**Product**
A powered walker on wheels that carries a child's leg exoskeleton, for gait training of children with cerebral palsy.

**Who needs it and why**
- Rehabilitation clinics and research groups. Therapists now hold the child up and move the legs by hand, so sessions are short and uneven.

**Fit and support**
- Child up to 75 kg.
- Hip to knee 340 to 390 mm, knee to ankle 360 to 410 mm; hip spacing widens by 60 mm.
- Takes up to 40 kg off the legs while the body rises and falls 25 mm.
- Lifts level feet at least 30 mm clear of the floor.

**Movement**
- Powered hips from 50° flexion to 20° extension; powered knees from straight to 75°.
- The foot must roll over the floor without the toe dragging.
- Walking at 0.4 m/s, and up ramps of 1 in 20.

**Power**
- 24 V battery, 200 W on average, 2 hours.

**Size and access**
- Passes a 900 mm clear doorway; at most 1,600 mm long and 75 kg.
- Therapists need a 700 mm opening beside the legs, on both sides.

**Safety**
- Indoors, near children's fingers. Loaded, it must not tip on a 10° slope.
- One button stops all movement, and restarting takes a deliberate reset.
- Without power, staff can still let the child down and push the walker.

**Must fit**
- Two PC/104 control computers: 90 × 96 mm cards, standard holes, 15.24 mm spacing.

**Volume, cost and maker**
- Five a year. A premium product: function and safety come before cost.
- The maker is a small machine and sheet-metal workshop. There is no money for moulds or casting patterns, and the deburring drum takes nothing over 300 mm long.

# The design

## What hangs from the pelvis

A 75 kg child weighs 736 N. I allow 21.9 kg for the pelvic frame and both exoskeleton legs, so 951 N hangs from the column.

The child stands 560 mm ahead of the rear axle. With the caster wheels swung forward, 1,091 mm ahead of that axle, they carry 951 × 560 / 1,091 = 488 N of it; the front axle's own weight brings that to about 525 N on the floor.

The hip's hardest work is holding a straight leg out. The child's leg is about 12 kg at 400 mm and the exoskeleton's 5.0 kg at 486 mm, so it needs 71 N m with the leg level, 54 N m at 50° and 35 N m at 30°.

## A frame that leaves the sides open

| Choice | Taken | Alternative, and why it loses |
|---|---|---|
| Frame | One beam between the legs | Low rails outside the legs close the 700 mm opening |
| Weight support | Springs on a powered seat | A 40 kg counterweight brings 67 kg to 107 kg |
| Hip drive | Flat motor and strain wave gear on the axis | A 200 mm long gearmotor there makes the widest setting 962 mm |
| Ankle | Free, with an elastic toe lift | Motor and gear alone put 0.62 kg at the foot, and 5 N m on the hip |
| Child lift | Two hydraulic cylinders | A self-locking screw must be cranked by hand to let the child down without power |
| Electronics | Two boxes, stacked | One behind the other, they add about 190 mm: over 1,600 mm long |

The beam is 30 mm thick and the inner face of each shank cuff lies 53 mm from the middle. At the front a 20 mm square bar joins the beam to the crossbar. Bending at its first clamp screw is 488 N × 311 mm = 152 N m. Over the 1,285 mm³ left beside the hole that is about 118 MPa, against a yield of about 500 MPa for 7075-T6. Fatigue, and the twist when one caster lifts, must still be added.

Two 6 mm plates tie beam, mast and rear chassis together. The mast is a 30 × 50 × 6 tube. The child hangs 266 mm ahead of the cylinders: 951 × 0.266 = 253 N m. The two guide blocks, 80 mm apart, take 3.2 kN each.

## Taking weight without holding the child rigid

A self-locking actuator raises the seat of two springs; the springs carry a shelf, and the cylinders on that shelf lift the pelvis. Wire of 4 mm, a 38 mm mean diameter and 12 working coils give 3.9 N/mm each.

Taking 40 kg off the child needs 392 N, plus about 238 N for the sprung parts. With the seat at its top, the shelf then floats 14 mm below its upper stop, with 26 mm left below. At the lower stop the springs push 833 N. The actuator leans, so they load it with 833 / 0.897 = 929 N of its 1,000 N. Springs 8% too stiff would overload it, so their rate must be measured.

Beyond about 60 kg of support (833 − 238 = 595 N) the column settles on two rubber buffers, which then carry the rest. The cylinders need 951 N of their 1,500 N. Each port has a burst valve, and a hand valve lowers the child.

## Four equal joint drives

The motor gives 0.28 N m. Through 160:1 at about 78% that is 35 N m; the gear allows 64 N m for short peaks. A 0.45 m step at 0.4 m/s lasts 1.13 s, and a smooth 50° knee swing within it peaks at 139°/s, against 155°/s available.

A pair of 40 mm bore bearings and a third bearing in an inboard yoke hold the output from both sides of the link. One housing bore centres gear and motor flange. Dowels take the reaction torque.

With the hip bent 60°, the heaviest child's straight leg needs 61 N m, or 61 / 160 = 0.38 N m at the motor. Without power, only friction in the gear would hold it, and the leg could sink. So a spring-applied brake of 0.4 N m sits behind each motor and grips when power goes; a lever on it frees the joint by hand. It draws 0.25 A and is 32 mm long: set widest, the hips measure 2 × (281 + 101 + 32) = 828 mm.

Steel stop posts carry a polyurethane buffer. At the knee the contact lever is 24 mm, so 64 N m gives 2.7 kN. A second seat for the hip post ends extension at 15°, but lets flexion run to 85°. There the leg needs 71 / 160 = 0.44 N m, so the brakes must be stronger.

Two screws set the leg bars in 10 mm steps: thigh 330 to 400 mm, shank 350 to 420 mm. Each side of the pelvis slides out by two 20 mm steps on a tongue.

## Posts that carry the harness

The padding only cushions; a heavy nylon backing carries the child. If a sling pulls at 45° with half the child's weight, the post sees 368 N sideways, 206 mm above its top screw. Over 336 mm³ at that hole this is 226 MPa, so the posts are quenched and tempered steel.

## Wheels and power

Two 10 N m gearmotors on 90 mm radius wheels push 222 N. A 1 in 20 ramp needs about 111 N with 142 kg all told, rolling drag included. Spring-applied brakes hold when power goes, and have a hand release. The casters swing out to 1,026 mm across, so a lever on each locks it straight before a doorway.

Six servo drives at 6 A, the pump at 5 A and the wheel and joint brakes draw at most 43 A continuously, and control and computers about 6.5 A more; the batteries give 50 A. Only 0.5 A is left, so the computers must cap the drives' total. At 18 Ah they would last 2.16 hours when new, and too short a time once the cells age. They have 22 Ah, in the same 181 × 167 × 77 mm case. The stop button opens two contactors in series through a safety relay with a reset.

## Made without moulds

| Pieces | Material | Process and what it asks |
|---|---|---|
| Chassis sides, spine plates | 6061-T6 | Laser from plate; edges broken on the router |
| Central beam, pelvic bar | 6061-T6 | Milled from plate; sawn bar, then milled |
| Mast, carriage, blocks | 6061-T6 | Sawn stock, drilled in jigs or on the mill |
| Drive housings, hubs, discs | 7075-T6 | Turned or milled; each hub's journals in one chucking |
| Leg bars, front extension | 7075-T6 | Sawn bar; the upper leg bars are milled at their laps |
| Crossbar | 304 | Sawn tube |
| Posts, ankle pins | 42CrMo4 | Laser or turned |
| Stub axles | C45 | Turned, then milled |
| Box panels and decks | 5052-H32, 2 mm | Laser; panels folded, with press nuts for thread |
| Cuffs | 5052-H32, 5 mm | Laser, rolled to a U |
| Joint board boxes | PA12 | Sintered from powder; no tool |
| Springs | Spring steel | Coiled, closed ends |
| Pads, harness, straps | Foam, felt, fabric | Cut, then sewn or glued |

Motors, gears, bearings, rails, cylinders, pump, actuator, casters, batteries and electronic modules are bought; the joint boards and the power board are made to this design. Front and rear box panels, decks, the battery tray and its hold-down, thigh cuffs and strap posts are too long for the drum; their edges are broken by hand.

## Leads that follow the lift

The pelvis travels 300 mm on the cylinders and 40 mm on the springs. Each leg's leads hang in an 18 mm sleeve, in a free loop behind the child, 380 mm above the floor with the hips at 960 mm. At each joint the leads make another loop. The two cylinder hoses end on the cylinder bodies, which ride on the sprung shelf, so they follow only the 40 mm.

## Building and servicing it

Each drive closes in order: hub and gear, output link, yoke bearing, then motor, because the press tool reaches the hub through the open gear. Chassis, spine, column and boxes follow, then pelvis, legs and harness. The batteries sit in a drawer: unplug it from behind, take out four side screws and slide it out.

## Check against the brief

| Target | Verdict |
|---|---|
| Leg lengths, hip spacing | Met: 330–400, 350–420 and 80 mm |
| 75 kg child | Static bending met: 118 of about 500 MPa in the front bar, 226 of about 750 MPa in the posts. Fatigue at their holes and the front bar's twist to be calculated, proof load to be tested |
| 40 kg off the legs, 25 mm movement | Met by calculation: 12.5 mm each way fits the 14 mm above and 26 mm below; to be tested |
| Feet 30 mm clear | Met: 48 mm with the longest leg and the springs down |
| Joint ranges | Each joint has them (60° and 40°; 90°), but not every combination: missed |
| Foot roll, toe clearance | 20° up, 45° down. Toe clearance isn't shown: the strap's pull against the foot's weight has to be worked out; strap force to be tested |
| 0.4 m/s, 1 in 20 | Met: 0.6 m/s, and 222 N against 111 N |
| 24 V, 200 W, 2 hours | Met: 24 × 22 = 528 Wh, 2.64 hours when new, and 2 hours down to 400 / 528 = 76% of capacity |
| 900 mm doorway | Met with the casters locked straight: 828 mm at the widest hip setting. Unlocked, they reach 1,026 mm as they swing round |
| 1,600 mm long | Met: about 1,446 mm now; moving the boxes back may take all that is left |
| 75 kg | Budget 59 kg; the parts add up to about 67 kg, 8 kg under the limit before guards. To be weighed |
| 700 mm side opening | Met: 785 mm |
| 10° slope | 282 / 1,070 gives 15° sideways; to be tested |
| Children's fingers | Cut edges are broken; gaps at the moving joints to be tested. Missed at the hip and knee stops: they close with up to 2.7 kN and need guards. The link sweeps through the gap that a guard must close, so its shape has to be worked out. The sprung shelf closes on its buffers too, and needs a cover |
| One button stops all movement | All drives lose power, but holding a raised leg is missed with the second hip seat: 0.4 N m against 0.44 N m. At 60° it is 0.38 N m, too close on an estimated leg mass. Stronger joint brakes are needed; to be tested |
| Reset, hand lowering, pushing | Provided; to be tested |
| PC/104 cards | Met: 90.17 × 95.89 mm, standard holes, 15.24 mm standoffs |
| Cost | Not costed |

Trade-offs I accept, except where a change is named:
- With a bent knee or a low pelvis, the heel can reach a cable loop or the boxes. I estimate loop contact at 59° of knee bend with the thigh upright. Stop seat and gait are set for each child. The loops must leave the heels' path and the boxes move back, by up to 1,600 − 1,446 = 154 mm; what the longest leg needs has to be worked out.
- The gear's full life is rated at 28 N m, below the 35 N m that the motor can hold. The heaviest child's straight leg can be held beyond 30° only briefly. Torque must be averaged over a session; if it exceeds either, motor or gear must grow.
- Support changes by 7.8 N for each millimetre of body movement, 195 N over 25 mm. The clinics have yet to say if that will do; if not, the springs must be softer.
- The child must be lifted over the beam or the crossbar. A patient hoist must do this, so that nobody drops a child; its reach has to be tried.
- With short links, the knee leads must be tied again.

The model that follows doesn't yet have the guards at the stops, the sprung shelf's cover, the stronger joint brakes, or the loops and boxes moved out of the heels' way. Its release waits for these, and for the tests still to be done.

design.py (build123d, millimetres) builds the pieces and their assembly, and ends with product, the parts list, where each made piece names the folder of its shop programs. Its other words: bodies: what moves as one, the first standing still; joins: how the copies of a body hold; joints: a tree, each at 0 in the pose drawn; stops: copies that meet at the end of a range; loops: pins that close a linkage; couples: gears, screws, belts and cables; followers: pushed along until they touch; rolls: how it runs on the floor; springs: their two ends; cables: drawn only; order: each copy with the way it comes from, and how far; show: about six seconds of the product at work; along: threaded on before the wire is fixed; limbs: a latch, tab or flap that bends as part of its piece; carries: the load of its use; yearly: how many are made in a year; spec: the ratings, loads, sizes and flows of such a product; drives: what moves each axis; tools: tool points with their payload; tolerances: datums, sizes and fits that matter, by piece. Part 1 of 5:

FILE: design.py
"""A powered walker that carries a child's leg exoskeleton. +x is its left, -y is forward, the hips lie over y = 0."""
import math
from collections import defaultdict
from functools import cache

from build123d import *


RIGHT, LEFT = -1, 1
SIDES = {RIGHT: "right", LEFT: "left"}
PX, NX, PY, NY, UP, DOWN = (1, 0, 0), (-1, 0, 0), (0, 1, 0), (0, -1, 0), (0, 0, 1), (0, 0, -1)
BASE = (Align.CENTER, Align.CENTER, Align.MIN)

# Metric screws: pitch, tap drill, clearance hole, counterbore
PITCH = {3: 0.5, 4: 0.7, 5: 0.8, 6: 1, 8: 1.25}
CORE = {3: 2.5, 4: 3.3, 5: 4.2, 6: 5, 8: 6.8}
CLEAR = {3: 3.4, 4: 4.5, 5: 5.5, 6: 6.6, 8: 9}
SINK = {3: 6.5, 4: 8, 5: 9.5, 6: 11, 8: 14}
NUT_SEAT = {3: 4.2, 4: 5.4, 5: 6.4}  # holes for press nuts in sheet
TIGHT, SLIP = -0.01, 0.02  # reamed holes for dowels, over the dowel's size
LEAD = 0.4  # lead-in chamfers

HIP_X, HIP_Z = 241, 960  # the inner face of the hip drive's base disc
KNEE_INSET = 24
THIGH, SHANK = 390, 410
KNEE_BEND = {RIGHT: 7, LEFT: 12}
ANKLE_BEND = -4
HIP_RANGE, KNEE_RANGE, ANKLE_RANGE = (-40, 60), (0, 90), (-20, 45)  # the ankle's is that of a healthy one

# Joint drive: z runs outward from the base disc's inner face, y up the upper link
DISC_D, DISC_T = 96, 8
RIM_R, RIM_N = 42, 8
SPACER_D, SPACER_SEAT, RIM_SINK = 8, 1.5, 3.5  # the spacers stand in pockets until the screws go in
BARREL_D, MID_Z, MID_T = 70, 37, 7
FLANGE_Z, FLANGE_T, BOSS_D, MOTOR_Z = 53, 6, 74, 64
MOTOR_D, MOTOR_TIP_D, MOTOR_L = 68, 61, 37
BRAKE_D, BRAKE_L, BRAKE_LEVER = 44, 32, 30  # behind the motor; the lever's reach from the axis leaves room to drive the rim's screws
MOTOR_PILOT, MOTOR_SHAFT, MOTOR_BOLT_R, MOTOR_SEAT = 22, 8, 19, 57.5  # face of the flat motor
RATIO = 160
RING_Z, RING_T, RING_D, RING_BOLT_R, RING_BOLTS = 39, 6, 70, 31, 12  # size 20 short-cup strain wave set
CUP_Z, CUP_D, CUP_BOSS_T, CUP_BORE, CUP_BOLT_R, CUP_BOLTS = 31, 50.8, 2.5, 16, 12, 9
WAVE_SCREW_Z, WAVE_HUB_TOP = 46.8, 49
NECK_D, NECK_FOOT, NECK_TOP = 75, 33, 52.5  # one bore in the housing's neck centres both the rigid ring and the motor flange
SPIGOT_Z, SPIGOT_BORE, SEAL_D, SEAL_GROOVE = 48.6, 62, 68, (50, 51.3)
MAIN_BEARING, MAIN_Z = (40, 52, 7), (5, 21)  # 61808 pair
TAIL_BEARING = (12, 24, 6)  # 6901
SHOULDER_D, THROAT_D, HUB_D, HUB_SQUARE, COLLAR_D = 44, 48, 20, 14, 25
POT_D, POT_T, POT_BOLT_X = 50, 8, 29
TAIL_W, TAIL_Y = 72, -84
BRIDGE_W, BRIDGE_Y, BRIDGE_PITCH, CAP_L = 30, 63, 14, 26
BRIDGE_PIN, BRIDGE_PIN_L, BRIDGE_PIN_OFF = 6, 16, 9  # two dowels in each face of a bridge take the drive's reaction
LINK_IN, LINK_OUT, LINK_W, LINK_TOP, LINK_END = -50, -32, 28, 34, -85
LINK_BOLTS = (-56, -75)
YOKE_T, YOKE_OUT, KNEE_YOKE_REAR = 12, -51, 40
STOP_D, STOP_CORE, STOP_PILOT, STOP_L = 20, 16, 12, 18  # buffer, post, and its pilot in the yoke
SHORT_STRIDE = 25  # a second seat for the hip's post ends extension so much sooner
HUB_DRAW, HUB_CONE, HUB_WASHER_T = 1, 2, 1.2  # the hub's shoulders stay short of what its screw clamps

# Telescopic link bars and cuffs, measured down from the joint above
BAR_W, BAR_T, BAR_PITCH, BAR_BOLT_GAP = 22, 9, 10, 40
BAR_STEPS, BAR_HEAD = range(-1, 11), 16  # two screws set the thigh from 330 to 400 and the shank from 350 to 420; these settings are not among the joints
GAUGE_END, GAUGE_TIES = -125, (-99, -113)
THIGH_LAP, SHANK_LAP = -202, -222  # the upper of the two screws that join the bars
THIGH_BAR_END, SHANK_BAR_END = -251, -330
THIGH_TIE, SHANK_TIE, TIED_CABLE = -145, -180, 7
THIGH_CLAMPS, SHANK_CLAMPS = (-222,), (-245, -290)
CLAMP_L, CLAMP_H, CLAMP_FOOT, CLAMP_CAP_T, CLAMP_BOLT_X, BAND_BOLT_X = 48, 20, 14, 6, 17.5, 6
CUFF_T, PAD_T, WEB_T = 5, 6, 1.5
THIGH_CUFF = dict(width=140, back=82, front=60, tip=45, height=48, radius=60, clamps=(0,), eyes=[(-33, 0)], buckle="Thigh buckle")  # eyes: (rearward, up) on the inner side
SHANK_CUFF = dict(width=100, back=62, front=55, tip=40, height=85, radius=42, clamps=(-22.5, 22.5), eyes=[(-24, -22.5), (2, 22.5), (-30, 30)], buckle="Cuff buckle")  # two straps, toe lifter
BUCKLE_INSET, WEBBING, WIDE_WEBBING = 14, 25, 38
CUFF_STRAPS = {"Cuff strap": (WIDE_WEBBING, 300), "Long cuff strap": (WIDE_WEBBING, 520), "Lower shank strap": (WEBBING, 215), "Upper shank strap": (WEBBING, 250)}  # width, and length from the eye
EYELET_D, EYELET_FLANGE, EYELET_H = 6, 15, 3  # a strap swings on its eyelet
BUCKLE_T, ANCHOR_BAR, GRIP_RUNG, BUCKLE_LIP = 4.5, (-18, -13), (-5, 1), (7, 18)  # the bars of a ladder buckle, along its webbing
WEB_PLAY = 0.4  # between a buckle's rails, which guide the webbing

# Ankle and foot: x runs to the rear, y up from the ankle
ANKLE_T, ANKLE_PIN, ANKLE_POT_Y, ANKLE_BOLTS = 10, 10, 12, (-65, -83)
ANKLE_BUSH, ANKLE_TAIL, FORK_CHEEK_T = (12, 18, 6), 26, 6  # the bush's outside, flange and seated length; the shank bar's length below the pin
FORK_BOLTS, FORK_PINS, FORK_FOOT = [(24, -8), (-5, -39)], [(26.5, -19), (9, -39)], -47  # the fork and its stop block
SOLE_Y, SOLE_T, SOLE_IN, HEEL, TOE, BALL = -100, 5, 111, 50, -200, -120
SOLE_HALF, HEEL_HALF, INSOLE_T = 44, 35, 5
FOOT_ANGLE, LUG_ANGLE = (70, 50, 5, 40), (30, 50, 5, 26)  # foot, height, wall, length
FOOT_BOLTS = [(x, y) for x in (-11, 11) for y in (-10, 20)]
LUG_BOLT, LUG_PITCH, LUG_EYE, TOE_LUG_X = 20, 14, 40, -150
FOOT_STRAPS, FOOT_STRAP_BOLT = (-55, -115), 28
TREAD_T = 3  # under the bracket
SOLE_SENSORS, SENSOR_TAIL = (28, -137), 47  # heel and toe

# Joint boards and their boxes
BOARD_W, BOARD_L, BOARD_T, BOARD_Z = 30, 42, 1.6, 12
BOARD_HOLES = [(-11, 17), (11, -17)]
CASE_W, CASE_L, CASE_H, HOLDER_T, HOLDER_BOLTS, HOLDER_Y = 35, 47, 30, 10, (8, 18), -86

# Pelvis
ARM_Y, ARM_Z, ARM_H, BLOCK_T, BLOCK_L = 130, 47, 50, 25, 80  # side arms, from the hip axis
ARM_BOLTS, PELVIS_BOLT_Z = (64, 96), 14
PELVIS_L, PELVIS_T, PELVIS_STEP, DOCK_BOLT_X = 460, 20, 20, 21  # set narrowest; each side block moves out by two steps
SLIDE_T, TONGUE_W, TONGUE_L = 16, 12, 5  # a side block's foot slides on the pelvic bar, keyed by a tongue
POST_W, POST_T, POST_FOOT, POST_TOP, POST_BOLTS, POST_SLOT, POST_SLOT_W = 20, 12, 20, 345, (92, 110), (285, 335), 6
POST_HEEL_BOLT = 32  # the post runs on down the yoke, so that its screws have a lever
HARNESS_BOLTS, HARNESS_EYE, STRIP_T, STRIP_END = (135, 170, 205), 8, 5, 11  # a strip clamps the harness to each post, and the eyelets space it
SADDLE_X, SADDLE_PITCH, SADDLE_W, SADDLE_T = 140, 22, 12, 10  # holds both cables of a leg to the pelvic bar
GRIP_BAR, GRIP_SEATS, GRIP_INDEX_R = (-97, 15, 34, 10), (-75, -48), 7.5  # front, rear, height, thickness
GRIP_D, GRIP_L, GRIP_LEAN, GRIP_RISE = 22, 122, 24, 30
HARNESS_T, HARNESS_Y, HARNESS_FRONT, QUILT, CROTCH_X = 5, 105, -45, 42, 90

# Column
MAST_W, MAST_WALL, MAST_FRONT, MAST_BACK, MAST_FOOT, MAST_TOP = 30, 6, 235, 285, 205, 1050
MAST_SLEEVE_D = 12  # keeps the bolts from crushing the tube
RAIL_PITCH, RAIL_H, RAIL_BLOCK_H, RAIL_BOLTS = 60, 17.5, 30, (32, 36)  # size 20 profile rail
LIFT_RAIL, SPRING_RAIL = (540, 510, 9), (410, 420, 7)  # foot, length, screws
CARRIAGE_W, CARRIAGE_T, CARRIAGE_FOOT, CARRIAGE_TOP, LIFT_BLOCKS = 60, 20, 830, 1035, (870, 950)
LIFT_RANGE, SPRUNG_TRAVEL = (-244, 56), 40  # the lower part of the lift serves shorter or bent legs
CYLINDER_X, CYLINDER_Y, CYLINDER_D, CYLINDER_FOOT, CYLINDER_BOLT = 33, 266, 22, 391, 17
PORT_Z, VALVE_L, CELL_D, CELL_H = 398, 26, 26, 20  # a burst valve in each cylinder's port, a load cell on each rod
ROD_YOKE_T, ROD_YOKE_BOLT = 15, 8
SHELF_Z, SHELF_T, SHELF_BLOCK_Z, SHELF_BOLT = 700, 15, 758, (12, 328)
STOP_PIN_D, STOP_PIN_Y, PIN_BUFFER_D = 8, 246, 14
SPRING_X, SPRING_Y, SPRING_D, SPRING_WIRE, SPRING_L, SPRING_FREE, SPRING_COILS = 24, 340, 42, 4, 145, 190, 12
SPRING_PLATE_T, SPRING_PLATE_BOLTS, GUIDE_L, GUIDE_FLOOR, SEAT_BLOCK_Z = 10, (-14, 2), 28, 12, 489
STRUT_FOOT, STRUT_HEAD, STRUT_SHUT, STRUT_STROKE = (462, 255), (355, 450), 192, 50  # (y, z) of the actuator's pins
HEIGHT_POT, SPRING_POT, WIRE_POT_BOLT = (-42, 311), (0, 357), 17

# Beam and front axle; the nose's y runs up the extension from the crossbar
NOSE_Y, NOSE_Z, NOSE_SLOPE = -473, 291, 7.5
BEAM_TOP, BEAM_BOTTOM, BEAM_BOLTS, MAST_BOLTS = 396, 238, [(215, 370), (215, 272)], [(260, 335), (260, 230)]
EXTENSION, EXTENSION_SPAN, EXTENSION_BOLTS = 20, (18, 330), (255, 315)
CHEEK_T, CHEEK_SPAN, TONGUE_BOLTS, TOP_BAR_BOLTS = 6, (238, 442), [(352, -8), (426, -6), (426, -40)], [(248, 15.5), (338, 15.5)]
SLEEVE_D, SLEEVE_WALL, SLEEVE_L, ARM_D, ARM_SPAN, ARM_FLATS, ARM_SCREWS = 26.9, 2.3, 518, 22, (145, 370), 16, (205, 230)
AXLE_HUB_D, AXLE_HUB_L, AXLE_RING_D, AXLE_RING_L = 52, 40, 46, 10
ARM_FRONT_SCREWS, AXLE_HUB_SEAM = (155, 210, 235), (-17.5, -16)  # the front screws are on the left only
AXLE_HUB_SCREW = 12  # two set screws from below take up the crossbar's play
CASTER_X, CASTER_D, CASTER_W, CASTER_TRAIL, CASTER_TOP, CASTER_TURN = 355, 200, 32, 58, 252, 20
ROLLER_D, ROLLER_T = 62, 20

# Rear chassis
AXLE_Y, WHEEL_X, WHEEL_D, WHEEL_W = 560, 282, 180, 30
CHASSIS_X, PLATE_T, SPINE_T = 233, 10, 6
CROSS_Y, CROSS_Z, CROSS_H, CROSS_BOLT, SIDE_OVERHANG = (500, 778), 72, 75, 22, 3
SPINE_BOLTS, SPINE_ANGLE, SPINE_ANGLE_BOLT = [(480, 95), (480, 125)], (50, 35, 5, 56), 54
WHEEL_BEARING, WHEEL_BOLT_R, WHEEL_HOUSING_D, AXLE_PIN, AXLE_PIN_Z = (20, 37, 9), 25, 64, 5, 4.5  # 61904 pair
AXLE_END, KEY_Z, KEY_L = 61, 48, 20  # from the chassis plate's inner face
AXLE_FLOAT, GEARMOTOR_L = 1.5, 200  # the motor's cross pin drives in an open slot, so that only the bearings locate the axle
TRAY_Z, TRAY_FRONT, TRAY_BOLTS, TRAY_BOLT_Z = 68, 603, (-150, 0, 150), 84  # the tray is a drawer, and the rear plate its front
TRAY_RAIL, TRAY_RAIL_BOLTS, PLUG_BOLT = 12, (620, 760), 5
BATTERY, BATTERY_Y, BATTERY_GAP = (181, 167, 77), 690, 10
COVER_X, COVER_L, COVER_BOLT = 147, 204, 70

# Electronics boxes: y runs back from the front face, z up from the floor
BOX_Y, BOX_Z, BOX_LEAN = 570, 203, 5
BOX_W, BOX_D, BOX_H, SHEET, BOX_LIP, END_LIP = 512, 208, 200, 2, 20, 24
BOX_BOLT_X, BOX_BOLT_Y, END_BOLT_X, END_BOLTS = (238, 215, 238), 13, 243, (35, 165)  # floor, shelf and lid: staggered, so that a driver reaches each through the lip above
DRIVER_HOLE = 8
FAN, FAN_PITCH, FAN_Z = 92, 82.5, 92
SOCKETS, SOCKET_D = [(x, z) for z in (115, 39) for x in (-80, -40)], 16
STOP_BOX, LIFT_BOX, SWITCH_BOX, CHARGE_BOX = (42, 128, 38, 80, 42), (-189, 126, 58, 120, 36), (-131, 110, 50, 68, 30), (-78, 106, 50, 66, 30)  # x, z, width, height, depth
LOOM_X, LOOM_Y, LOOM_Z, LOOM_R, LOOM_DIP = 96, 430, 380, 90, 60  # a loom's service loop: its lowest point, its rear bend, and the slope at the sleeve's mouth
PANEL_SADDLE, CABLE_BEND = (56, 50), 30  # the left leg's cables bend into a saddle on the upper box, so that their loop hangs clear of the actuator
RESET_BUTTON = (-10, 174)
LOWERING_BOX = (150, 120, 40, 60, 26)  # lets the child down with the power off
GROMMET_D = 25
FRONT_GROMMETS, FLOOR_GROMMETS, SHELF_GROMMETS = [(-20, 36), (75, 36)], [(-130, 45), (0, 45)], [(-190, 45), (30, 45)]
SERVOS, SERVO_BOLT = [(x, y) for y in (92, 156) for x in (-160, -70, 20)], 37
COMPUTER, PC104, PC104_HOLES = (150, 120), (90.17, 95.89), [(5.08, 5.08), (85.09, 5.08), (8.89, 90.81), (82.55, 90.81)]  # PC/104: its holes from one corner
PUMP, PUMP_BOLTS = (100, 130), [(x, y) for x in (-90, 90) for y in (-42, 42)]
POWER_BOARD, POWER_SIZE, POWER_BOLTS = (-165, 140), (100, 70), [(x, y) for x in (-45, 45) for y in (-30, 30)]
CONTACTOR, FUSE_BLOCK, CONVERTER, UNIT_BOLT = (-65, 150), (-65, 85), (160, 50), 34
SECOND_CONTACTOR, MOTOR_FUSES, SAFETY_RELAY, CAN_HUB = (-185, 48), (-125, 42), (100, 42), (185, 42)
SERVO_SIZE, CONTACTOR_SIZE, FUSE_SIZE, CONVERTER_SIZE = (64, 52, 22), (54, 44, 48), (56, 48, 26), (56, 40, 24)
MOTOR_FUSE_SIZE, RELAY_SIZE, HUB_SIZE = (56, 38, 26), (56, 38, 34), (56, 38, 18)

# Sizes that follow from those above
LINK_MID = LINK_IN + BAR_T
YOKE_IN = YOKE_OUT - YOKE_T
HUB_NECK = LINK_IN + HUB_DRAW
CUFF_Z = LINK_IN - CLAMP_FOOT
ANKLE_IN = YOKE_OUT - ANKLE_T
FORK_GAP = BAR_T + 2
BRIDGE_BOLTS = (BRIDGE_Y - BRIDGE_PITCH / 2, BRIDGE_Y + BRIDGE_PITCH / 2)
BRIDGE_PINS = [(BRIDGE_PIN_OFF, s * BRIDGE_PIN_OFF) for s in SIDES]
POST_X = HIP_X + YOKE_IN - POST_T
HARNESS_X = POST_X - WEB_T - HARNESS_T / 2
BLOCK_X = HIP_X + YOKE_OUT + BLOCK_T / 2
CARRIAGE_Y = MAST_FRONT - RAIL_BLOCK_H - CARRIAGE_T
RUNNER_Y = MAST_BACK + RAIL_BLOCK_H
SEAT_Z = SHELF_Z - SPRING_L - SPRING_PLATE_T
STRUT_L = math.dist(STRUT_FOOT, STRUT_HEAD)
AXLE_Z = WHEEL_D / 2
TRAY_RAIL_Z = TRAY_Z - TRAY_RAIL / 2
BOX_RISE = BOX_H + SHEET
NOSE = Pos(0, NOSE_Y, NOSE_Z) * Rot(NOSE_SLOPE, 0, 0)
BOX = Pos(0, BOX_Y, BOX_Z) * Rot(-BOX_LEAN, 0, 0)
BOX_BOLTS = [[(s * x, y) for s in SIDES for y in (BOX_BOLT_Y, BOX_D - BOX_BOLT_Y)] for x in BOX_BOLT_X]
COMPUTER_BOLTS = [(x - PC104[0] / 2, y - PC104[1] / 2) for x, y in PC104_HOLES]


# Features that many pieces share

def polar(r, angle):
    return r * math.cos(math.radians(angle)), r * math.sin(math.radians(angle))


def circle_of(r, count, z, start=0):
    return [(*polar(r, start + 360 * k / count), z) for k in range(count)]


def level(spots, z):
    return [(x, y, z) for x, y in spots]


def point(frame, *p):
    return list((frame * Pos(*p)).position)


def heading(frame, way):
    return list((frame * Pos(*way)).position - frame.position)


def facing(spot, way):
    return Plane(spot, z_dir=way).location


def holes(spots, way, d, depth):
    """Plain holes; at a screw's size they are threads right through."""
    with Locations(*[facing(spot, way) for spot in spots]):
        Cylinder(d / 2, depth, align=BASE, mode=Mode.SUBTRACT)


def tapped(spots, way, size, engaged):
    """Blind threads two pitches longer than the screw needs, drilled two more."""
    holes(spots, way, size, engaged + 2 * PITCH[size])
    holes(spots, way, CORE[size], engaged + 4 * PITCH[size])


def counterbored(spots, way, size, sink, depth):
    holes(spots, way, SINK[size], sink)
    holes(spots, way, CLEAR[size], depth)


def countersunk(spots, way, d, mouth):
    with Locations(*[facing(spot, way) for spot in spots]):
        Cone(mouth / 2, d / 2, (mouth - d) / 2, align=BASE, mode=Mode.SUBTRACT)


def outline(*corners, plane=Plane.XY):
    """A closed sketch through (x, y) or (x, y, corner radius)."""
    area = sum(a[0] * b[1] - b[0] * a[1] for a, b in zip(corners, corners[1:] + corners[:1]))
    with BuildSketch() as sketch:
        Polygon(*[c[:2] for c in corners][::1 if area > 0 else -1], align=None)
        for x, y, *radius in corners:
            if radius:
                fillet(sketch.vertices().sort_by_distance((x, y, 0))[0], radius[0])
    return plane * sketch.sketch


def half_section(*corners):
    """A sketch of (diameter, z) corners, to revolve about z."""
    return outline(*[(d / 2, *rest) for d, *rest in corners], plane=Plane.XZ)


def rod(d, z0, z1, at=(0, 0), mode=Mode.ADD):
    with Locations((*at, z0)):
        Cylinder(d / 2, z1 - z0, align=BASE, mode=mode)


def block(xs, ys, zs, mode=Mode.ADD):
    with Locations((min(xs), min(ys), min(zs))):
        Box(abs(xs[1] - xs[0]), abs(ys[1] - ys[0]), abs(zs[1] - zs[0]), align=Align.MIN, mode=mode)


def span(size, middle=0):
    return middle - size / 2, middle + size / 2


def hexagon(across, z0, z1, mode=Mode.ADD):
    with BuildSketch(Plane.XY.offset(z0)) as sketch:
        RegularPolygon(across / 2, 6, major_radius=False)
    extrude(sketch.sketch, z1 - z0, mode=mode)


def stop_seat(flank, half, travel):
    """Where one post stops a link both ways, by its flank and by its tail: (x, y) for a post `flank` degrees behind straight up."""
    return polar(half / math.sin(math.radians((180 - travel) / 2)), 90 - flank)


HIP_STOP, HIP_SHORT_STOP = [stop_seat(90 + sum(HIP_RANGE) / 2 + shift, (LINK_W + STOP_D) / 2, HIP_RANGE[1] - HIP_RANGE[0]) for shift in (0, SHORT_STRIDE)]
KNEE_STOP = stop_seat(90 - sum(KNEE_RANGE) / 2, (LINK_W + STOP_D) / 2, KNEE_RANGE[1] - KNEE_RANGE[0])


class Band:
    """Sheet, webbing or foam bent about upright lines. Each node is (x, y, lower edge, upper edge) on its middle line; radius is the bends' inside."""

    def __init__(self, thickness, radius, *nodes):
        self.thickness, self.radius, self.nodes = thickness, radius, nodes
        corners = [Vector(*n[:2]) for n in nodes]
        self.ways = [(b - a).normalized() for a, b in zip(corners, corners[1:])]
        self.turns = [0, *[math.degrees(math.atan2(a.cross(b).Z, a.dot(b))) for a, b in zip(self.ways, self.ways[1:])], 0]
        setback = [(radius + thickness / 2) * math.tan(math.radians(abs(turn)) / 2) for turn in self.turns]
        self.flats = [(corners[k] + way * setback[k], corners[k + 1] - way * setback[k + 1]) for k, way in enumerate(self.ways)]

    def shape(self):
        with BuildPart() as part:
            for k, (start, end) in enumerate(self.flats):
                way, turn, (low, high), (next_low, next_high) = self.ways[k], self.turns[k + 1], self.nodes[k][2:], self.nodes[k + 1][2:]
                length, side = (end - start).length, Vector(UP).cross(way)
                flat = outline((0, low), (length, next_low), (length, next_high), (0, high), plane=Plane(start, way, -side))
                extrude(flat, self.thickness / 2, both=True)
                if abs(turn) > 0.01:
                    a, b = span(self.thickness)
                    section = outline((a, next_low), (b, next_low), (b, next_high), (a, next_high), plane=Plane(end, side, way))
                    centre = end + side * math.copysign(self.radius + self.thickness / 2, turn)
                    revolve(section, Axis(centre, UP if turn > 0 else DOWN), abs(turn))
        return part.part


def strip(thickness, radius, width, *path):
    return Band(thickness, radius, *[(x, y, *span(width)) for x, y in path])


OVER_BAR = (BUCKLE_T + WEB_T) / 2  # webbing's middle, from that of a buckle
DOUBLED = OVER_BAR + WEB_T + 0.1
ANCHOR_TURN, WEAVE_IN, WEAVE_OUT = ANCHOR_BAR[1] + WEB_T / 2, GRIP_RUNG[0] - WEB_T / 2, GRIP_RUNG[1] + WEB_T / 2
WEAVE = [(WEAVE_IN, -OVER_BAR), (WEAVE_IN, OVER_BAR), (WEAVE_OUT, OVER_BAR), (WEAVE_OUT, -OVER_BAR)]  # (along, out) over a buckle's rung


def tab(width, length):
    """Webbing doubled round a buckle's anchor bar, both ends to be stitched down together."""
    lie = WEB_T + 0.1 - OVER_BAR
    return strip(WEB_T, WEB_T, width, (-length, -OVER_BAR), (ANCHOR_TURN, -OVER_BAR), (ANCHOR_TURN, OVER_BAR), (ANCHOR_BAR[0] - 1, OVER_BAR), (ANCHOR_BAR[0] - 7, lie), (2 - length, lie))


# Joint drive

RIM = circle_of(RIM_R, RIM_N, 0, 180 / RIM_N)
RIM_SPOTS = [p[:2] for p in RIM]


@cache
def make_base_disc():
    with BuildPart() as part:
        with BuildSketch() as sketch:
            Circle(DISC_D / 2)
            Rectangle(BRIDGE_W, BRIDGE_Y + BRIDGE_W / 2, align=(Align.CENTER, Align.MIN))
            Rectangle(TAIL_W, -TAIL_Y, align=(Align.CENTER, Align.MAX))
            fillet(sketch.vertices().filter_by(lambda v: TAIL_Y + 1 < v.Y < BRIDGE_Y and abs(v.Y) > 1), 8)
            fillet(sketch.vertices().group_by(Axis.Y)[0], 3)
        extrude(amount=DISC_T)
        rod(BARREL_D + 0.05, MAIN_Z[0] - 0.1, DISC_T, mode=Mode.SUBTRACT)
        rod(THROAT_D, 0, DISC_T, mode=Mode.SUBTRACT)
        holes(RIM, UP, 4, DISC_T)
        holes(level(RIM_SPOTS, DISC_T), DOWN, SPACER_D + 0.2, SPACER_SEAT)
        holes([(s * x, BRIDGE_Y + y, 0) for s in SIDES for x, y in BRIDGE_PINS], UP, BRIDGE_PIN + TIGHT, DISC_T)  # a pair for each side of the robot
        holes([(s * POT_BOLT_X, 0, 0) for s in SIDES], UP, 3, DISC_T)
        holes([(0, y, 0) for y in BRIDGE_BOLTS], UP, CLEAR[6], DISC_T)
        holes([(0, HOLDER_Y + y, 0) for y in HOLDER_BOLTS], UP, 5, DISC_T)
    return part.part


@cache
def make_gear_housing():
    foot, top, seat, bore, pilot = MAIN_Z[0] + 0.1, MID_Z + MID_T, MAIN_Z[1] + MAIN_BEARING[2], MAIN_BEARING[1], RING_D + 0.02
    with BuildPart() as part:
        revolve(half_section((bore + 2 * LEAD, foot), (BARREL_D - 2 * LEAD, foot), (BARREL_D, foot + LEAD), (BARREL_D, 18), (BARREL_D - 2, 18), (BARREL_D - 2, 19.5), (BARREL_D, 19.5),
                             (BARREL_D, NECK_FOOT - 2), (NECK_D, NECK_FOOT), (NECK_D, MID_Z), (DISC_D - 2 * LEAD, MID_Z), (DISC_D, MID_Z + LEAD), (DISC_D, top - LEAD), (DISC_D - 2 * LEAD, top),
                             (NECK_D, top), (NECK_D, NECK_TOP), (pilot + 0.6, NECK_TOP), (pilot, NECK_TOP - 0.8),
                             (pilot, RING_Z), (54, RING_Z), (54, CUP_Z - 1), (THROAT_D, CUP_Z - 1), (THROAT_D, seat), (bore, seat), (bore, foot + LEAD)), Axis.Z)
        holes(level(RIM_SPOTS, top), DOWN, CLEAR[4], MID_T)
        holes(level(RIM_SPOTS, top), DOWN, SPACER_D + 0.2, SPACER_SEAT)
        tapped(circle_of(RING_BOLT_R, RING_BOLTS, RING_Z), DOWN, 3, 6)
    return part.part


SPIGOT_D, SEAL_ROOT = RING_D - 0.01, SEAL_D + 0.4


@cache
def make_motor_flange():
    top, (low, high) = FLANGE_Z + FLANGE_T, SEAL_GROOVE
    with BuildPart() as part:
        revolve(half_section((SPIGOT_BORE, SPIGOT_Z), (SPIGOT_D - 0.6, SPIGOT_Z), (SPIGOT_D, SPIGOT_Z + 0.3), (SPIGOT_D, low), (SEAL_ROOT, low), (SEAL_ROOT, high), (SPIGOT_D, high), (SPIGOT_D, FLANGE_Z),
                             (DISC_D - 2 * LEAD, FLANGE_Z), (DISC_D, FLANGE_Z + LEAD), (DISC_D, top - LEAD), (DISC_D - 2 * LEAD, top), (BOSS_D, top), (BOSS_D, MOTOR_Z - LEAD), (BOSS_D - 2 * LEAD, MOTOR_Z),
                             (MOTOR_PILOT + 2 * LEAD, MOTOR_Z), (MOTOR_PILOT + 0.02, MOTOR_Z - LEAD), (MOTOR_PILOT + 0.02, FLANGE_Z), (SPIGOT_BORE, FLANGE_Z)), Axis.Z)
        counterbored(level(RIM_SPOTS, top), DOWN, 4, RIM_SINK, FLANGE_T)
        counterbored(circle_of(MOTOR_BOLT_R, 3, FLANGE_Z), UP, 4, MOTOR_SEAT - FLANGE_Z, MOTOR_Z - FLANGE_Z)
    return part.part


@cache
def make_output_hub():
    seat, foot, neck, end = MAIN_Z[1] + MAIN_BEARING[2], MAIN_Z[0] + HUB_DRAW, HUB_NECK, YOKE_OUT - TAIL_BEARING[2] + HUB_DRAW
    journal, stub, pilot = MAIN_BEARING[0] + 0.01, TAIL_BEARING[0] + 0.01, CUP_BORE - 0.02
    with BuildPart() as part:
        revolve(half_section((0, end), (stub - 2 * LEAD, end), (stub, end + LEAD), (stub, neck), (HUB_SQUARE - 1, neck), (HUB_D - 0.05, neck + HUB_CONE), (HUB_D - 0.05, foot),
                             (journal - 2 * LEAD, foot), (journal, foot + LEAD), (journal, seat), (SHOULDER_D, seat), (SHOULDER_D, CUP_Z),
                             (pilot, CUP_Z), (pilot, CUP_Z + 2 - LEAD), (pilot - 2 * LEAD, CUP_Z + 2), (0, CUP_Z + 2)), Axis.Z)
        with BuildSketch(Plane.XY.offset(neck)):  # the square that drives the link
            Circle(HUB_D)
            Rectangle(HUB_SQUARE - 0.04, HUB_SQUARE - 0.04, mode=Mode.SUBTRACT)
        extrude(amount=LINK_OUT + HUB_DRAW - neck, mode=Mode.SUBTRACT)
        tapped(circle_of(CUP_BOLT_R, CUP_BOLTS, CUP_Z), DOWN, 4, 7.5)
        tapped([(0, 0, end)], UP, 5, 10)
    return part.part


@cache
def make_hub_collar():
    with BuildPart() as part:
        revolve(half_section((HUB_D + 2 * LEAD, LINK_OUT), (COLLAR_D - 2 * LEAD, LINK_OUT), (COLLAR_D, LINK_OUT + LEAD), (COLLAR_D, 2), (SHOULDER_D, 2), (SHOULDER_D, MAIN_Z[0]),
                             (HUB_D + 2 * LEAD, MAIN_Z[0]), (HUB_D, MAIN_Z[0] - LEAD), (HUB_D, LINK_OUT + LEAD)), Axis.Z)
    return part.part


@cache
def sleeve(bore, d, length):
    with BuildPart() as part:
        revolve(half_section((bore, 0), (d - 0.6, 0), (d, 0.3), (d, length - 0.3), (d - 0.6, length), (bore, length)), Axis.Z)
    return part.part


def make_inner_race_spacer():
    return sleeve(MAIN_BEARING[0] + 0.2, SHOULDER_D, MAIN_Z[1] - MAIN_Z[0] - MAIN_BEARING[2])


def make_outer_race_spacer():
    return sleeve(THROAT_D, MAIN_BEARING[1] - 0.2, MAIN_Z[1] - MAIN_Z[0] - MAIN_BEARING[2])


def make_long_spacer():
    return sleeve(CLEAR[4], SPACER_D, MID_Z - DISC_T + SPACER_SEAT)


def make_short_spacer():
    return sleeve(CLEAR[4], SPACER_D, FLANGE_Z - MID_Z - MID_T + SPACER_SEAT)


STOP_FOOT = 0.5 - YOKE_T


@cache
def make_stop_post():
    pilot = STOP_PILOT - 0.02
    with BuildPart() as part:
        revolve(half_section((0, STOP_FOOT), (pilot - 2 * LEAD, STOP_FOOT), (pilot, STOP_FOOT + LEAD), (pilot, 0), (STOP_CORE, 0), (STOP_CORE, STOP_L - 1), (STOP_CORE - 2, STOP_L), (0, STOP_L)), Axis.Z)
        tapped([(0, 0, STOP_FOOT)], UP, 5, 8.5)
    return part.part


@cache
def make_output_link():
    with BuildPart() as part:
        extrude(outline((-LINK_W / 2, LINK_END), (LINK_W / 2, LINK_END), (LINK_W / 2, LINK_TOP, 3), (-LINK_W / 2, LINK_TOP, 3), plane=Plane.XY.offset(LINK_IN)), LINK_OUT - LINK_IN)
        a, b = span(BAR_W + 0.05)
        extrude(outline((a - 1, LINK_END), (b + 1, LINK_END), (b, LINK_END + 3), (b, -40, 5.5), (a, -40, 5.5), (a, LINK_END + 3), plane=Plane.XY.offset(LINK_MID)), BAR_T, mode=Mode.SUBTRACT)
        block(span(HUB_SQUARE), span(HUB_SQUARE), (LINK_IN, LINK_OUT), Mode.SUBTRACT)
        counterbored([(0, y, LINK_IN) for y in LINK_BOLTS], UP, 5, 5.5, BAR_T)
    return part.part


def bridge_holes():
    holes([(0, y, 0) for y in span(BRIDGE_PITCH)], DOWN, CLEAR[6], -YOKE_OUT)
    for z, way in ((0, DOWN), (YOKE_OUT, UP)):
        holes(level(BRIDGE_PINS, z), way, BRIDGE_PIN + SLIP, BRIDGE_PIN_L / 2 + 1)


@cache
def make_hip_bridge():
    with BuildPart() as part:
        block(span(BRIDGE_W), span(BRIDGE_W), (YOKE_OUT, 0))
        bridge_holes()
    return part.part


KNEE_SLOT_Z = LINK_IN + KNEE_INSET + BAR_T / 2
KNEE_PLATE_BOLTS = span(21, KNEE_SLOT_Z)


@cache
def make_knee_bridge():
    front = -BAR_W / 2 + 0.2  # the thigh bar stands proud, so that the knee plate clamps it
    with BuildPart() as part:
        block((front, front + 26), span(BRIDGE_W), (YOKE_OUT, 0))
        block((front, BAR_W / 2), span(BRIDGE_W), span(BAR_T + 0.1, KNEE_SLOT_Z), Mode.SUBTRACT)
        bridge_holes()
        tapped([(front, 0, z) for z in KNEE_PLATE_BOLTS], PX, 4, 8)
    return part.part


@cache
def make_knee_plate():
    with BuildPart() as part:
        extrude(outline((-16, -15, 2), (16, -15, 2), (16, 10, 4), (9, 20, 4), (9, 48, 2), (-9, 48, 2), (-9, 20, 4), (-16, 10, 4)), 4)
        holes([(z - KNEE_SLOT_Z, 0, 0) for z in KNEE_PLATE_BOLTS], UP, CLEAR[4], 4)
    return part.part


@cache
def make_bridge_cap():
    with BuildPart() as part:
        block(span(BRIDGE_W), span(BRIDGE_W), (0, CAP_L))
        counterbored([(0, y, CAP_L) for y in span(BRIDGE_PITCH)], DOWN, 6, 6.5, CAP_L)
    return part.part


def yoke_holes(*stop_seats):
    seat = TAIL_BEARING[1] + 0.25  # retaining compound fills the gap, and so sets the bearing on the hub's own axis
    holes([(0, 0, 0)], UP, seat, YOKE_T)
    for z, way in ((0, UP), (YOKE_T, DOWN)):
        countersunk([(0, 0, z)], way, seat, TAIL_BEARING[1] + 2)
    holes([(0, y, 0) for y in BRIDGE_BOLTS], UP, 6, YOKE_T)
    holes([(x, BRIDGE_Y + y, 0) for x, y in BRIDGE_PINS], UP, BRIDGE_PIN + TIGHT, YOKE_T)
    holes(level(stop_seats, 0), UP, STOP_PILOT + SLIP, YOKE_T)


@cache
def make_knee_yoke():
    half, top = BRIDGE_W / 2 + 3, BRIDGE_Y + BRIDGE_W / 2 + 3
    with BuildPart() as part:
        extrude(outline((-half, -20, 12), (24, -20, 16), (KNEE_YOKE_REAR, 14, 24), (KNEE_YOKE_REAR, 36, 20), (half + 2, top, 3), (-half, top, 3)), YOKE_T)
        yoke_holes(KNEE_STOP)
    return part.part


@cache
def make_hip_yoke():
    low, high = span(ARM_H, ARM_Z)
    with BuildPart() as part:
        extrude(outline((-24, -48, 4), (30, -48, 10), (52, -20, 14), (52, low, 10), (ARM_Y - SLIDE_T - 1, low, 3), (ARM_Y - SLIDE_T - 1, high, 3), (20, high, 8), (20, POST_BOLTS[1] + 10, 3), (-24, POST_BOLTS[1] + 10, 3)), YOKE_T)
        yoke_holes(HIP_STOP, HIP_SHORT_STOP)
        holes([(0, POST_HEEL_BOLT, 0)], UP, 6, YOKE_T)
        holes([(x, ARM_Z, 0) for x in ARM_BOLTS], UP, 8, YOKE_T)
        holes([(0, y, 0) for y in POST_BOLTS], UP, CLEAR[6], YOKE_T)
    return part.part


# Link bars and cuffs

def gauge_bar(lap, end, threads):
    with BuildPart() as part:
        block(span(BAR_W), (end, -46), (LINK_MID, LINK_OUT))
        block(span(BAR_W), (GAUGE_END, LINK_END - 0.5), (LINK_IN, LINK_MID))
        holes([(0, y, LINK_MID) for y in threads], UP, 5, BAR_T)
        counterbored([(0, y, LINK_OUT) for y in (lap, lap - BAR_BOLT_GAP)], DOWN, 5, 5.5, BAR_T)
    return part.part


@cache
def make_thigh_gauge_bar():
    return gauge_bar(THIGH_LAP, THIGH_BAR_END, LINK_BOLTS)


@cache
def make_shank_gauge_bar():
    return gauge_bar(SHANK_LAP, SHANK_BAR_END, [*LINK_BOLTS, *[SHANK_BAR_END + y for y in HOLDER_BOLTS]])


@cache
def make_thigh_bar():
    with BuildPart() as part:
        block(span(BAR_W), (BRIDGE_Y - BRIDGE_W / 2 - THIGH, THIGH_LAP + BAR_HEAD), (0, BAR_T))
        holes([(0, THIGH_LAP - k * BAR_PITCH, 0) for k in BAR_STEPS], UP, 5, BAR_T)
        holes([(0, y - THIGH, 0) for y in BRIDGE_BOLTS], UP, 6.4, BAR_T)
    return part.part


@cache
def make_shank_bar():
    with BuildPart() as part:
        block(span(BAR_W), (-SHANK - ANKLE_TAIL, SHANK_LAP + BAR_HEAD), (0, BAR_T))
        holes([(0, SHANK_LAP - k * BAR_PITCH, 0) for k in BAR_STEPS], UP, 5, BAR_T)
        holes([(0, -SHANK, 0)], UP, ANKLE_PIN + TIGHT, BAR_T)
    return part.part


@cache
def make_cuff_clamp():
    top = LINK_OUT - 0.5  # short of the bars' face, so that the cap squeezes them
    with BuildPart() as part:
        block(span(CLAMP_L), span(CLAMP_H), (CUFF_Z, top))
        block(span(BAR_W + 0.3), span(CLAMP_H), (LINK_IN, top), Mode.SUBTRACT)
        tapped([(s * CLAMP_BOLT_X, 0, top) for s in SIDES], DOWN, 5, 10)
        holes([(s * BAND_BOLT_X, 0, CUFF_Z) for s in SIDES], UP, 4, CLAMP_FOOT)
    return part.part


@cache
def make_clamp_cap():
    with BuildPart() as part:
        with BuildSketch():
            RectangleRounded(CLAMP_L, CLAMP_H, 1.5)
        extrude(amount=CLAMP_CAP_T)
        holes([(s * CLAMP_BOLT_X, 0, 0) for s in SIDES], UP, CLEAR[5], CLAMP_CAP_T)
    return part.part


def cuff_path(cuff, inset, thickness):
    """A U round the back of the limb, `inset` within the cuff's outer face."""
    mid = inset + thickness / 2
    return strip(thickness, cuff["radius"] + CUFF_T - inset - thickness, cuff["height"], (-cuff["front"], -mid), (cuff["back"] - mid, -mid), (cuff["back"] - mid, mid - cuff["width"]), (-cuff["tip"], mid - cuff["width"]))


THIGH_BAND, THIGH_PAD = cuff_path(THIGH_CUFF, 0, CUFF_T), cuff_path(THIGH_CUFF, CUFF_T, PAD_T)
SHANK_BAND, SHANK_PAD = cuff_path(SHANK_CUFF, 0, CUFF_T), cuff_path(SHANK_CUFF, CUFF_T, PAD_T)


def band_bolts(cuff, y):
    return [(s * BAND_BOLT_X, y, z) for s in SIDES for z in cuff["clamps"]]


def cuff_band(cuff, band):
    with BuildPart() as part:
        add(band.shape())
        holes(band_bolts(cuff, 0), NY, CLEAR[4], CUFF_T)
        holes([(BUCKLE_INSET - cuff["front"], 0, z) for z in cuff["clamps"]], NY, 4, CUFF_T)
        holes([(x, -cuff["width"], height) for x, z in cuff["eyes"] for height in {z, -z}], PY, 4, CUFF_T)  # it is turned over for the other leg
    return part.part


def cuff_pad(cuff, band):
    with BuildPart() as part:
        add(band.shape())
        holes(band_bolts(cuff, -CUFF_T), NY, 9, PAD_T)
    return part.part


@cache
def make_thigh_cuff():
    return cuff_band(THIGH_CUFF, THIGH_BAND)


@cache
def make_shank_cuff():
    return cuff_band(SHANK_CUFF, SHANK_BAND)


@cache
def make_thigh_pad():
    return cuff_pad(THIGH_CUFF, THIGH_PAD)


@cache
def make_shank_pad():
    return cuff_pad(SHANK_CUFF, SHANK_PAD)


@cache
def make_cuff_strap(name):
    """Drawn open. It swings up on its eyelet, crosses the front of the limb, and goes through the cuff's cam buckle."""
    width, length = CUFF_STRAPS[name]
    with BuildPart() as part:
        extrude(outline(*mirrored((width / 2, 18), (width / 2, -length, 8))), WEB_T)
        holes([(0, 0, 0)], UP, EYELET_D, WEB_T)
    return part.part


# Ankle and foot

FORK_BACK = [(13, FORK_FOOT), (34, -30, 8), (32, 6, 5)]


def fork_holes(thickness, bolt, pin):
    holes(level(FORK_BOLTS, 0), UP, bolt, thickness)
    holes(level(FORK_PINS, 0), UP, 5 + pin, thickness)


@cache
def make_ankle_link():
    with BuildPart() as part:
        extrude(outline((-13, SOLE_Y + 6, 3), (13, SOLE_Y + 6, 3), *FORK_BACK, (15, 18, 6), (-13, 18, 6)), ANKLE_T)
        holes([(0, 0, 0)], UP, ANKLE_BUSH[0] + TIGHT, ANKLE_T)
        fork_holes(ANKLE_T, 5, TIGHT)
        holes([(0, s * ANKLE_POT_Y, 0) for s in SIDES], UP, 3, ANKLE_T)
        holes([(0, y, 0) for y in ANKLE_BOLTS], UP, 5, ANKLE_T)
    return part.part


def bar_flank(angle, along):
    """A point of the shank bar's rear edge, so far above the pin, as the foot sees it at that ankle angle."""
    return point(Rot(0, 0, -angle), BAR_W / 2, along, 0)[:2]


@cache
def make_ankle_stop():
    """The bar lies flat on its upper face with the toe down, and its tail on the lower face with the toe up."""
    toe_up, toe_down = ANKLE_RANGE
    apex, floor = bar_flank(toe_down, BAR_W / 2 * math.tan(math.radians(toe_down - toe_up) / 2)), -ANKLE_TAIL - 5
    with BuildPart() as part:
        extrude(outline((*apex, 2), (*bar_flank(toe_down, 19.5), 1), *FORK_BACK[::-1], (-13, FORK_FOOT, 3), (-13, floor, 3), (11, floor, 4), (*bar_flank(toe_up, floor), 3.5)), FORK_GAP)
        fork_holes(FORK_GAP, CLEAR[5], SLIP)
    return part.part


@cache
def make_ankle_cheek():
    """Its top is stepped to pass the end of the gauge bar, with the shank set shortest and the toe down."""
    with BuildPart() as part:
        extrude(outline((-13, FORK_FOOT, 3), *FORK_BACK, (19, 4, 4), (10, 13, 10), (-13, 13, 10)), FORK_CHEEK_T)
        holes([(0, 0, 0)], UP, ANKLE_BUSH[0] + TIGHT, FORK_CHEEK_T)
        fork_holes(FORK_CHEEK_T, CLEAR[5], SLIP)
    return part.part


ANKLE_PIN_L, WIPER_D = ANKLE_T + FORK_GAP + FORK_CHEEK_T, 4


@cache
def make_ankle_pin():
    """Pressed into the shank bar; the potentiometer's shaft sits in its inner end."""
    d = ANKLE_PIN + 0.02
    with BuildPart() as part:
        revolve(half_section((0, 0.5), (d - 1, 0.5), (d, 2), (d, ANKLE_PIN_L - LEAD), (d - 2 * LEAD, ANKLE_PIN_L), (0, ANKLE_PIN_L)), Axis.Z)
        holes([(0, 0, 0)], UP, WIPER_D + SLIP, 6)
    return part.part


def angle_bar(foot, height, wall, length):
    """Corner on the x axis, one leg along y, the other up."""
    extrude(outline((0, 0), (foot, 0), (foot, wall), (wall, wall), (wall, height), (0, height), plane=Plane.YZ), length / 2, both=True)


@cache
def make_foot_bracket():
    wall = FOOT_ANGLE[2]
    with BuildPart() as part:
        angle_bar(*FOOT_ANGLE)
        holes([(0, 0, y - SOLE_Y + wall) for y in ANKLE_BOLTS], PY, CLEAR[5], wall)
        holes([(x, SOLE_IN + ANKLE_IN - y, 0) for x, y in FOOT_BOLTS], UP, 4, wall)
    return part.part


@cache
def make_foot_lug():
    with BuildPart() as part:
        angle_bar(*LUG_ANGLE)
        holes([(x, LUG_BOLT, 0) for x in span(LUG_PITCH)], UP, 4, LUG_ANGLE[2])
        holes([(0, 0, LUG_EYE)], PY, 4, LUG_ANGLE[2])
    return part.part


TOE_LUG_Y = SOLE_IN + CUFF_Z - SHANK_CUFF["width"]
HEEL_BOLTS = [(HEEL + LUG_ANGLE[2] - LUG_BOLT, y) for y in span(LUG_PITCH)]
TOE_BOLTS = [(x, TOE_LUG_Y + LUG_BOLT) for x in span(LUG_PITCH, TOE_LUG_X)]

def footprint(inset):
    half, heel = SOLE_HALF - inset, HEEL_HALF - inset
    return outline((HEEL - inset, -heel, 22), (HEEL - inset, heel, 22), (-15, heel, 40), (-45, half, 40), (TOE + inset, half, 32), (TOE + inset, -half, 32), (-45, -half, 40), (-15, -heel, 40))


def sole(side):
    """The piece's y runs to the robot's right; screws are placed by how far outward they lie."""
    with BuildPart() as part:
        extrude(footprint(0), SOLE_T)
        sunk = [(x, -side * y, SOLE_T) for x, y in FOOT_BOLTS + HEEL_BOLTS + TOE_BOLTS]
        holes(sunk, DOWN, CLEAR[4], SOLE_T)
        countersunk(sunk, DOWN, CLEAR[4], 9)
        holes([(x, s * FOOT_STRAP_BOLT, 0) for x in FOOT_STRAPS for s in SIDES], UP, 4, SOLE_T)
    return part.part


@cache
def make_left_sole():
    return sole(LEFT)


@cache
def make_right_sole():
    return sole(RIGHT)


def sole_pad(ends):
    with BuildPart() as part:
        extrude(footprint(3), INSOLE_T)
        block(ends, span(2 * SOLE_HALF), (0, INSOLE_T), Mode.INTERSECT)
    return part.part


@cache
def make_insole():
    return sole_pad((BALL, HEEL))


@cache
def make_toe_pad():
    return sole_pad((TOE, BALL - 0.5))


FORE_TREAD_T = FOOT_ANGLE[2] + TREAD_T


@cache
def make_fore_tread():
    with BuildPart() as part:
        extrude(footprint(1), FORE_TREAD_T)
        block((-FOOT_ANGLE[3] / 2 - 2, HEEL), span(2 * SOLE_HALF), (0, FORE_TREAD_T), Mode.SUBTRACT)
        for side in SIDES:
            for ends in (span(WEBBING + 2, FOOT_STRAPS[0]), (TOE_LUG_X - LUG_ANGLE[3] / 2 - 1, FOOT_STRAPS[1] + WEBBING / 2 + 1)):
                block(ends, (side * (FOOT_STRAP_BOLT - 11), side * SOLE_HALF), (0, FORE_TREAD_T), Mode.SUBTRACT)
    return part.part


def make_heel_tread():
    return patch(TREAD_T, *[(x, y, 4) for y, x in mirrored((19, -FOOT_ANGLE[3] / 2), (19, HEEL))])


FOOT_BUCKLE_Z = 54


def over_foot(way, *path):
    """From under one edge of the sole to the buckle; the path's heights are from the buckle."""
    return strip(WEB_T, WEB_T, WEBBING, (way * (FOOT_STRAP_BOLT - 10), -WEB_T / 2), (way * (SOLE_HALF + 4), -WEB_T / 2), (way * (SOLE_HALF + 4), 22), (way * (SOLE_HALF + 1), 33), *[(x, FOOT_BUCKLE_Z + z) for x, z in path])


FOOT_STRAP = over_foot(1, (36, -11), (23, -DOUBLED), (WEAVE_IN, -DOUBLED), *WEAVE[1:], (26, -OVER_BAR), (52, -7), (76, -16), (100, -30))
BUCKLE_STRAP = over_foot(-1, (-37, -10), (-26, -OVER_BAR), (ANCHOR_TURN, -OVER_BAR), (ANCHOR_TURN, OVER_BAR), (-20, OVER_BAR), (-28, -2.3), (-37, -8.1))


def foot_strap(band, way):
    with BuildPart() as part:
        add(band.shape())
        holes([(way * FOOT_STRAP_BOLT, 0, 0)], NY, EYELET_D, WEB_T)
    return part.part


@cache
def make_foot_strap():
    return foot_strap(FOOT_STRAP, 1)


@cache
def make_foot_buckle_strap():
    return foot_strap(BUCKLE_STRAP, -1)


# Joint board and its box

@cache
def make_board_holder():
    with BuildPart() as part:
        with BuildSketch():
            RectangleRounded(CASE_W, CASE_L, 2)
        extrude(amount=HOLDER_T)
        for spot in BOARD_HOLES:
            rod(6, HOLDER_T, BOARD_Z, spot)
        with BuildSketch(Plane.XY.offset(HOLDER_T)):
            with Locations((0, sum(HOLDER_BOLTS) / 2)):
                SlotCenterToCenter(BAR_PITCH, 9, rotation=90)
        extrude(amount=-5.5, mode=Mode.SUBTRACT)
        holes([(0, y, 0) for y in HOLDER_BOLTS], UP, CLEAR[5], HOLDER_T)
        holes(level(BOARD_HOLES, BOARD_Z), DOWN, 2.2, BOARD_Z)
    return part.part


@cache
def make_board_cover():
    with BuildPart() as part:
        with BuildSketch(Plane.XY.offset(HOLDER_T)):
            RectangleRounded(CASE_W, CASE_L, 2)
        extrude(amount=CASE_H - HOLDER_T)
        fillet(part.edges().group_by(Axis.Z)[-1], 1.2)
        block(span(BOARD_W + 1), span(BOARD_L + 1), (HOLDER_T, CASE_H - 2), Mode.SUBTRACT)
        for spot in BOARD_HOLES:
            rod(6, BOARD_Z + BOARD_T, CASE_H - 1, spot)
        block(span(CASE_W), span(24), (HOLDER_T, CASE_H - 5), Mode.SUBTRACT)  # windows for the terminals
        holes(level(BOARD_HOLES, CASE_H), DOWN, 3.2, CASE_H)
    return part.part


@cache
def make_joint_board():
    with BuildPart() as part:
        block(span(BOARD_W), span(BOARD_L), (0, BOARD_T))
        holes(level(BOARD_HOLES, 0), UP, 3.2, BOARD_T)
    return part.part


# Pelvis and harness

@cache
def make_side_block():
    """x runs to the rear, z outward."""
    slide = (-BLOCK_T / 2 - 2 * PELVIS_STEP, BLOCK_T / 2)
    with BuildPart() as part:
        block((ARM_Y - BLOCK_L, ARM_Y), span(ARM_H), span(BLOCK_T))
        block((ARM_Y - SLIDE_T, ARM_Y), span(ARM_H), slide)
        block((ARM_Y, ARM_Y + TONGUE_L), span(TONGUE_W - 0.05), slide)
        holes([(x, 0, -BLOCK_T / 2) for x in ARM_BOLTS], UP, CLEAR[8], BLOCK_T)
        tapped([(ARM_Y, s * PELVIS_BOLT_Z, 0) for s in SIDES], NX, 8, 15)
        holes([(ARM_Y, s * PELVIS_BOLT_Z, -k * PELVIS_STEP) for s in SIDES for k in (1, 2)], NX, 8, SLIDE_T)
    return part.part


DOCK_BOLTS = [(s * DOCK_BOLT_X, z * PELVIS_BOLT_Z) for s in SIDES for z in SIDES]
GROOVE_X, GROOVE_DEPTH = BLOCK_X - BLOCK_T / 2 - 2 * PELVIS_STEP - 1, TONGUE_L + 0.5


@cache
def make_pelvic_bar():
    with BuildPart() as part:
        with BuildSketch():
            RectangleRounded(PELVIS_L, ARM_H, 2)
        extrude(amount=PELVIS_T)
        with BuildSketch(Plane.XY.offset(PELVIS_T)):
            with Locations(*[(s * PELVIS_L / 2, 0) for s in SIDES]):
                SlotCenterToCenter(PELVIS_L - 2 * GROOVE_X, TONGUE_W)
        extrude(amount=-GROOVE_DEPTH, mode=Mode.SUBTRACT)
        holes([(s * BLOCK_X, z * PELVIS_BOLT_Z, 0) for s in SIDES for z in SIDES], UP, CLEAR[8], PELVIS_T)
        holes(level(DOCK_BOLTS, 0), UP, CLEAR[8], PELVIS_T)
        tapped([(s * SADDLE_X, 0, 0) for s in SIDES], UP, 4, 6)
    return part.part


DOCK_L = CARRIAGE_Y - ARM_Y - PELVIS_T


@cache
def make_dock_block():
    with BuildPart() as part:
        block(span(CARRIAGE_W), span(ARM_H), (0, DOCK_L))
        holes(level(DOCK_BOLTS, 0), UP, CLEAR[8], DOCK_L)
    return part.part


@cache
def make_strap_post():
    half = POST_W / 2
    with BuildPart() as part:
        extrude(outline((-half, POST_FOOT, 2), (half, POST_FOOT, 2), (half, POST_TOP, 8), (-half, POST_TOP, 8)), POST_T)
        with BuildSketch():
            with Locations((0, sum(POST_SLOT) / 2)):
                SlotOverall(POST_SLOT[1] - POST_SLOT[0], POST_SLOT_W, rotation=90)
        extrude(amount=POST_T, mode=Mode.SUBTRACT)
        holes([(0, y, 0) for y in POST_BOLTS], UP, 6, POST_T)
        holes([(0, y, 0) for y in HARNESS_BOLTS], UP, 5, POST_T)
        holes([(0, POST_HEEL_BOLT, 0)], UP, CLEAR[6], POST_T)
        countersunk([(0, POST_HEEL_BOLT, 0)], UP, CLEAR[6], 13.4)
    return part.part


STRIP_SPAN = HARNESS_BOLTS[0] - STRIP_END, HARNESS_BOLTS[-1] + STRIP_END


@cache
def make_harness_strip():
    with BuildPart() as part:
        extrude(outline(*mirrored((POST_W / 2, STRIP_SPAN[0], 6), (POST_W / 2, STRIP_SPAN[1], 6))), STRIP_T)
        holes([(0, y, 0) for y in HARNESS_BOLTS], UP, CLEAR[5], STRIP_T)
        countersunk([(0, y, 0) for y in HARNESS_BOLTS], UP, CLEAR[5], 11.2)
    return part.part


def make_post_pad():
    return patch(HARNESS_T, *mirrored((POST_W / 2 + 1, STRIP_SPAN[0] - 4, 6), (POST_W / 2 + 1, STRIP_SPAN[1] + 4, 6)))


@cache
def make_grip_bracket():
    front, rear, height, thickness = GRIP_BAR
    with BuildPart() as part:
        block((front, rear), span(height), (0, thickness))
        holes([(0, y - sum(POST_BOLTS) / 2, 0) for y in POST_BOLTS], UP, CLEAR[6], thickness)
        for seat in GRIP_SEATS:
            holes([(seat, 0, 0)], UP, CLEAR[6], thickness)
            holes([(seat + x, y, z) for x, y, z in circle_of(GRIP_INDEX_R, 6, 0, GRIP_RISE)], UP, 3.1, thickness)
    return part.part


GRIP_FOOT = Rot(0, -GRIP_LEAN, 0)


@cache
def make_grip_core():
    with BuildPart() as part:
        rod(GRIP_D, -GRIP_D, GRIP_L)
        split(bisect_by=Plane(GRIP_FOOT), keep=Keep.TOP)
        tapped([(0, 0, 0)], heading(GRIP_FOOT, UP), 6, 10)
        holes([point(GRIP_FOOT, GRIP_INDEX_R, 0, 0)], heading(GRIP_FOOT, UP), 3 + TIGHT, 8)
    return part.part


def mirrored(*half):
    return [(-x, *rest) for x, *rest in half] + [tuple(n) for n in half[::-1] if n[0]]


HARNESS_IN, HARNESS_BACK = HARNESS_X - HARNESS_T / 2, HARNESS_Y - HARNESS_T / 2


def harness_layer(inward, front, *edges, thickness=HARNESS_T):
    """A layer round the trunk, `inward` of the quilted one, with its (lower, upper) edges from the front to the middle of the back."""
    x, y, corner = HARNESS_X - inward, HARNESS_Y - inward, 40 - inward * (1 - math.tan(math.radians(22.5)))
    return Band(thickness, 25 - inward + (HARNESS_T - thickness) / 2, *mirrored(*[(*spot, *edge) for spot, edge in zip(((x, front), (x, y - corner), (x - corner, y), (0, y)), edges)]))


# The quilt only pads. Crotch straps, slings and buckle tabs are stitched through it to the backing of heavy nylon, which carries the child
HARNESS_EDGES = (1020, 1226), (990, 1195), (972, 1165), (950, 1112)
HARNESS = harness_layer(0, HARNESS_FRONT, *HARNESS_EDGES)
BACKING = harness_layer(-(HARNESS_T + WEB_T) / 2, HARNESS_FRONT, *HARNESS_EDGES, thickness=WEB_T)
COLLAR = harness_layer(HARNESS_T, -10, (1190, 1236), (1168, 1212), (1138, 1180), (1085, 1126))
BACK_FLEECE = harness_layer(-HARNESS_T - WEB_T, 15, (1100, 1190), (1080, 1200), (1060, 1185), (1040, 1140))
FLAP_X, FLAP_Y, FLAP_END = HARNESS_IN - HARNESS_T / 2, -60, -108
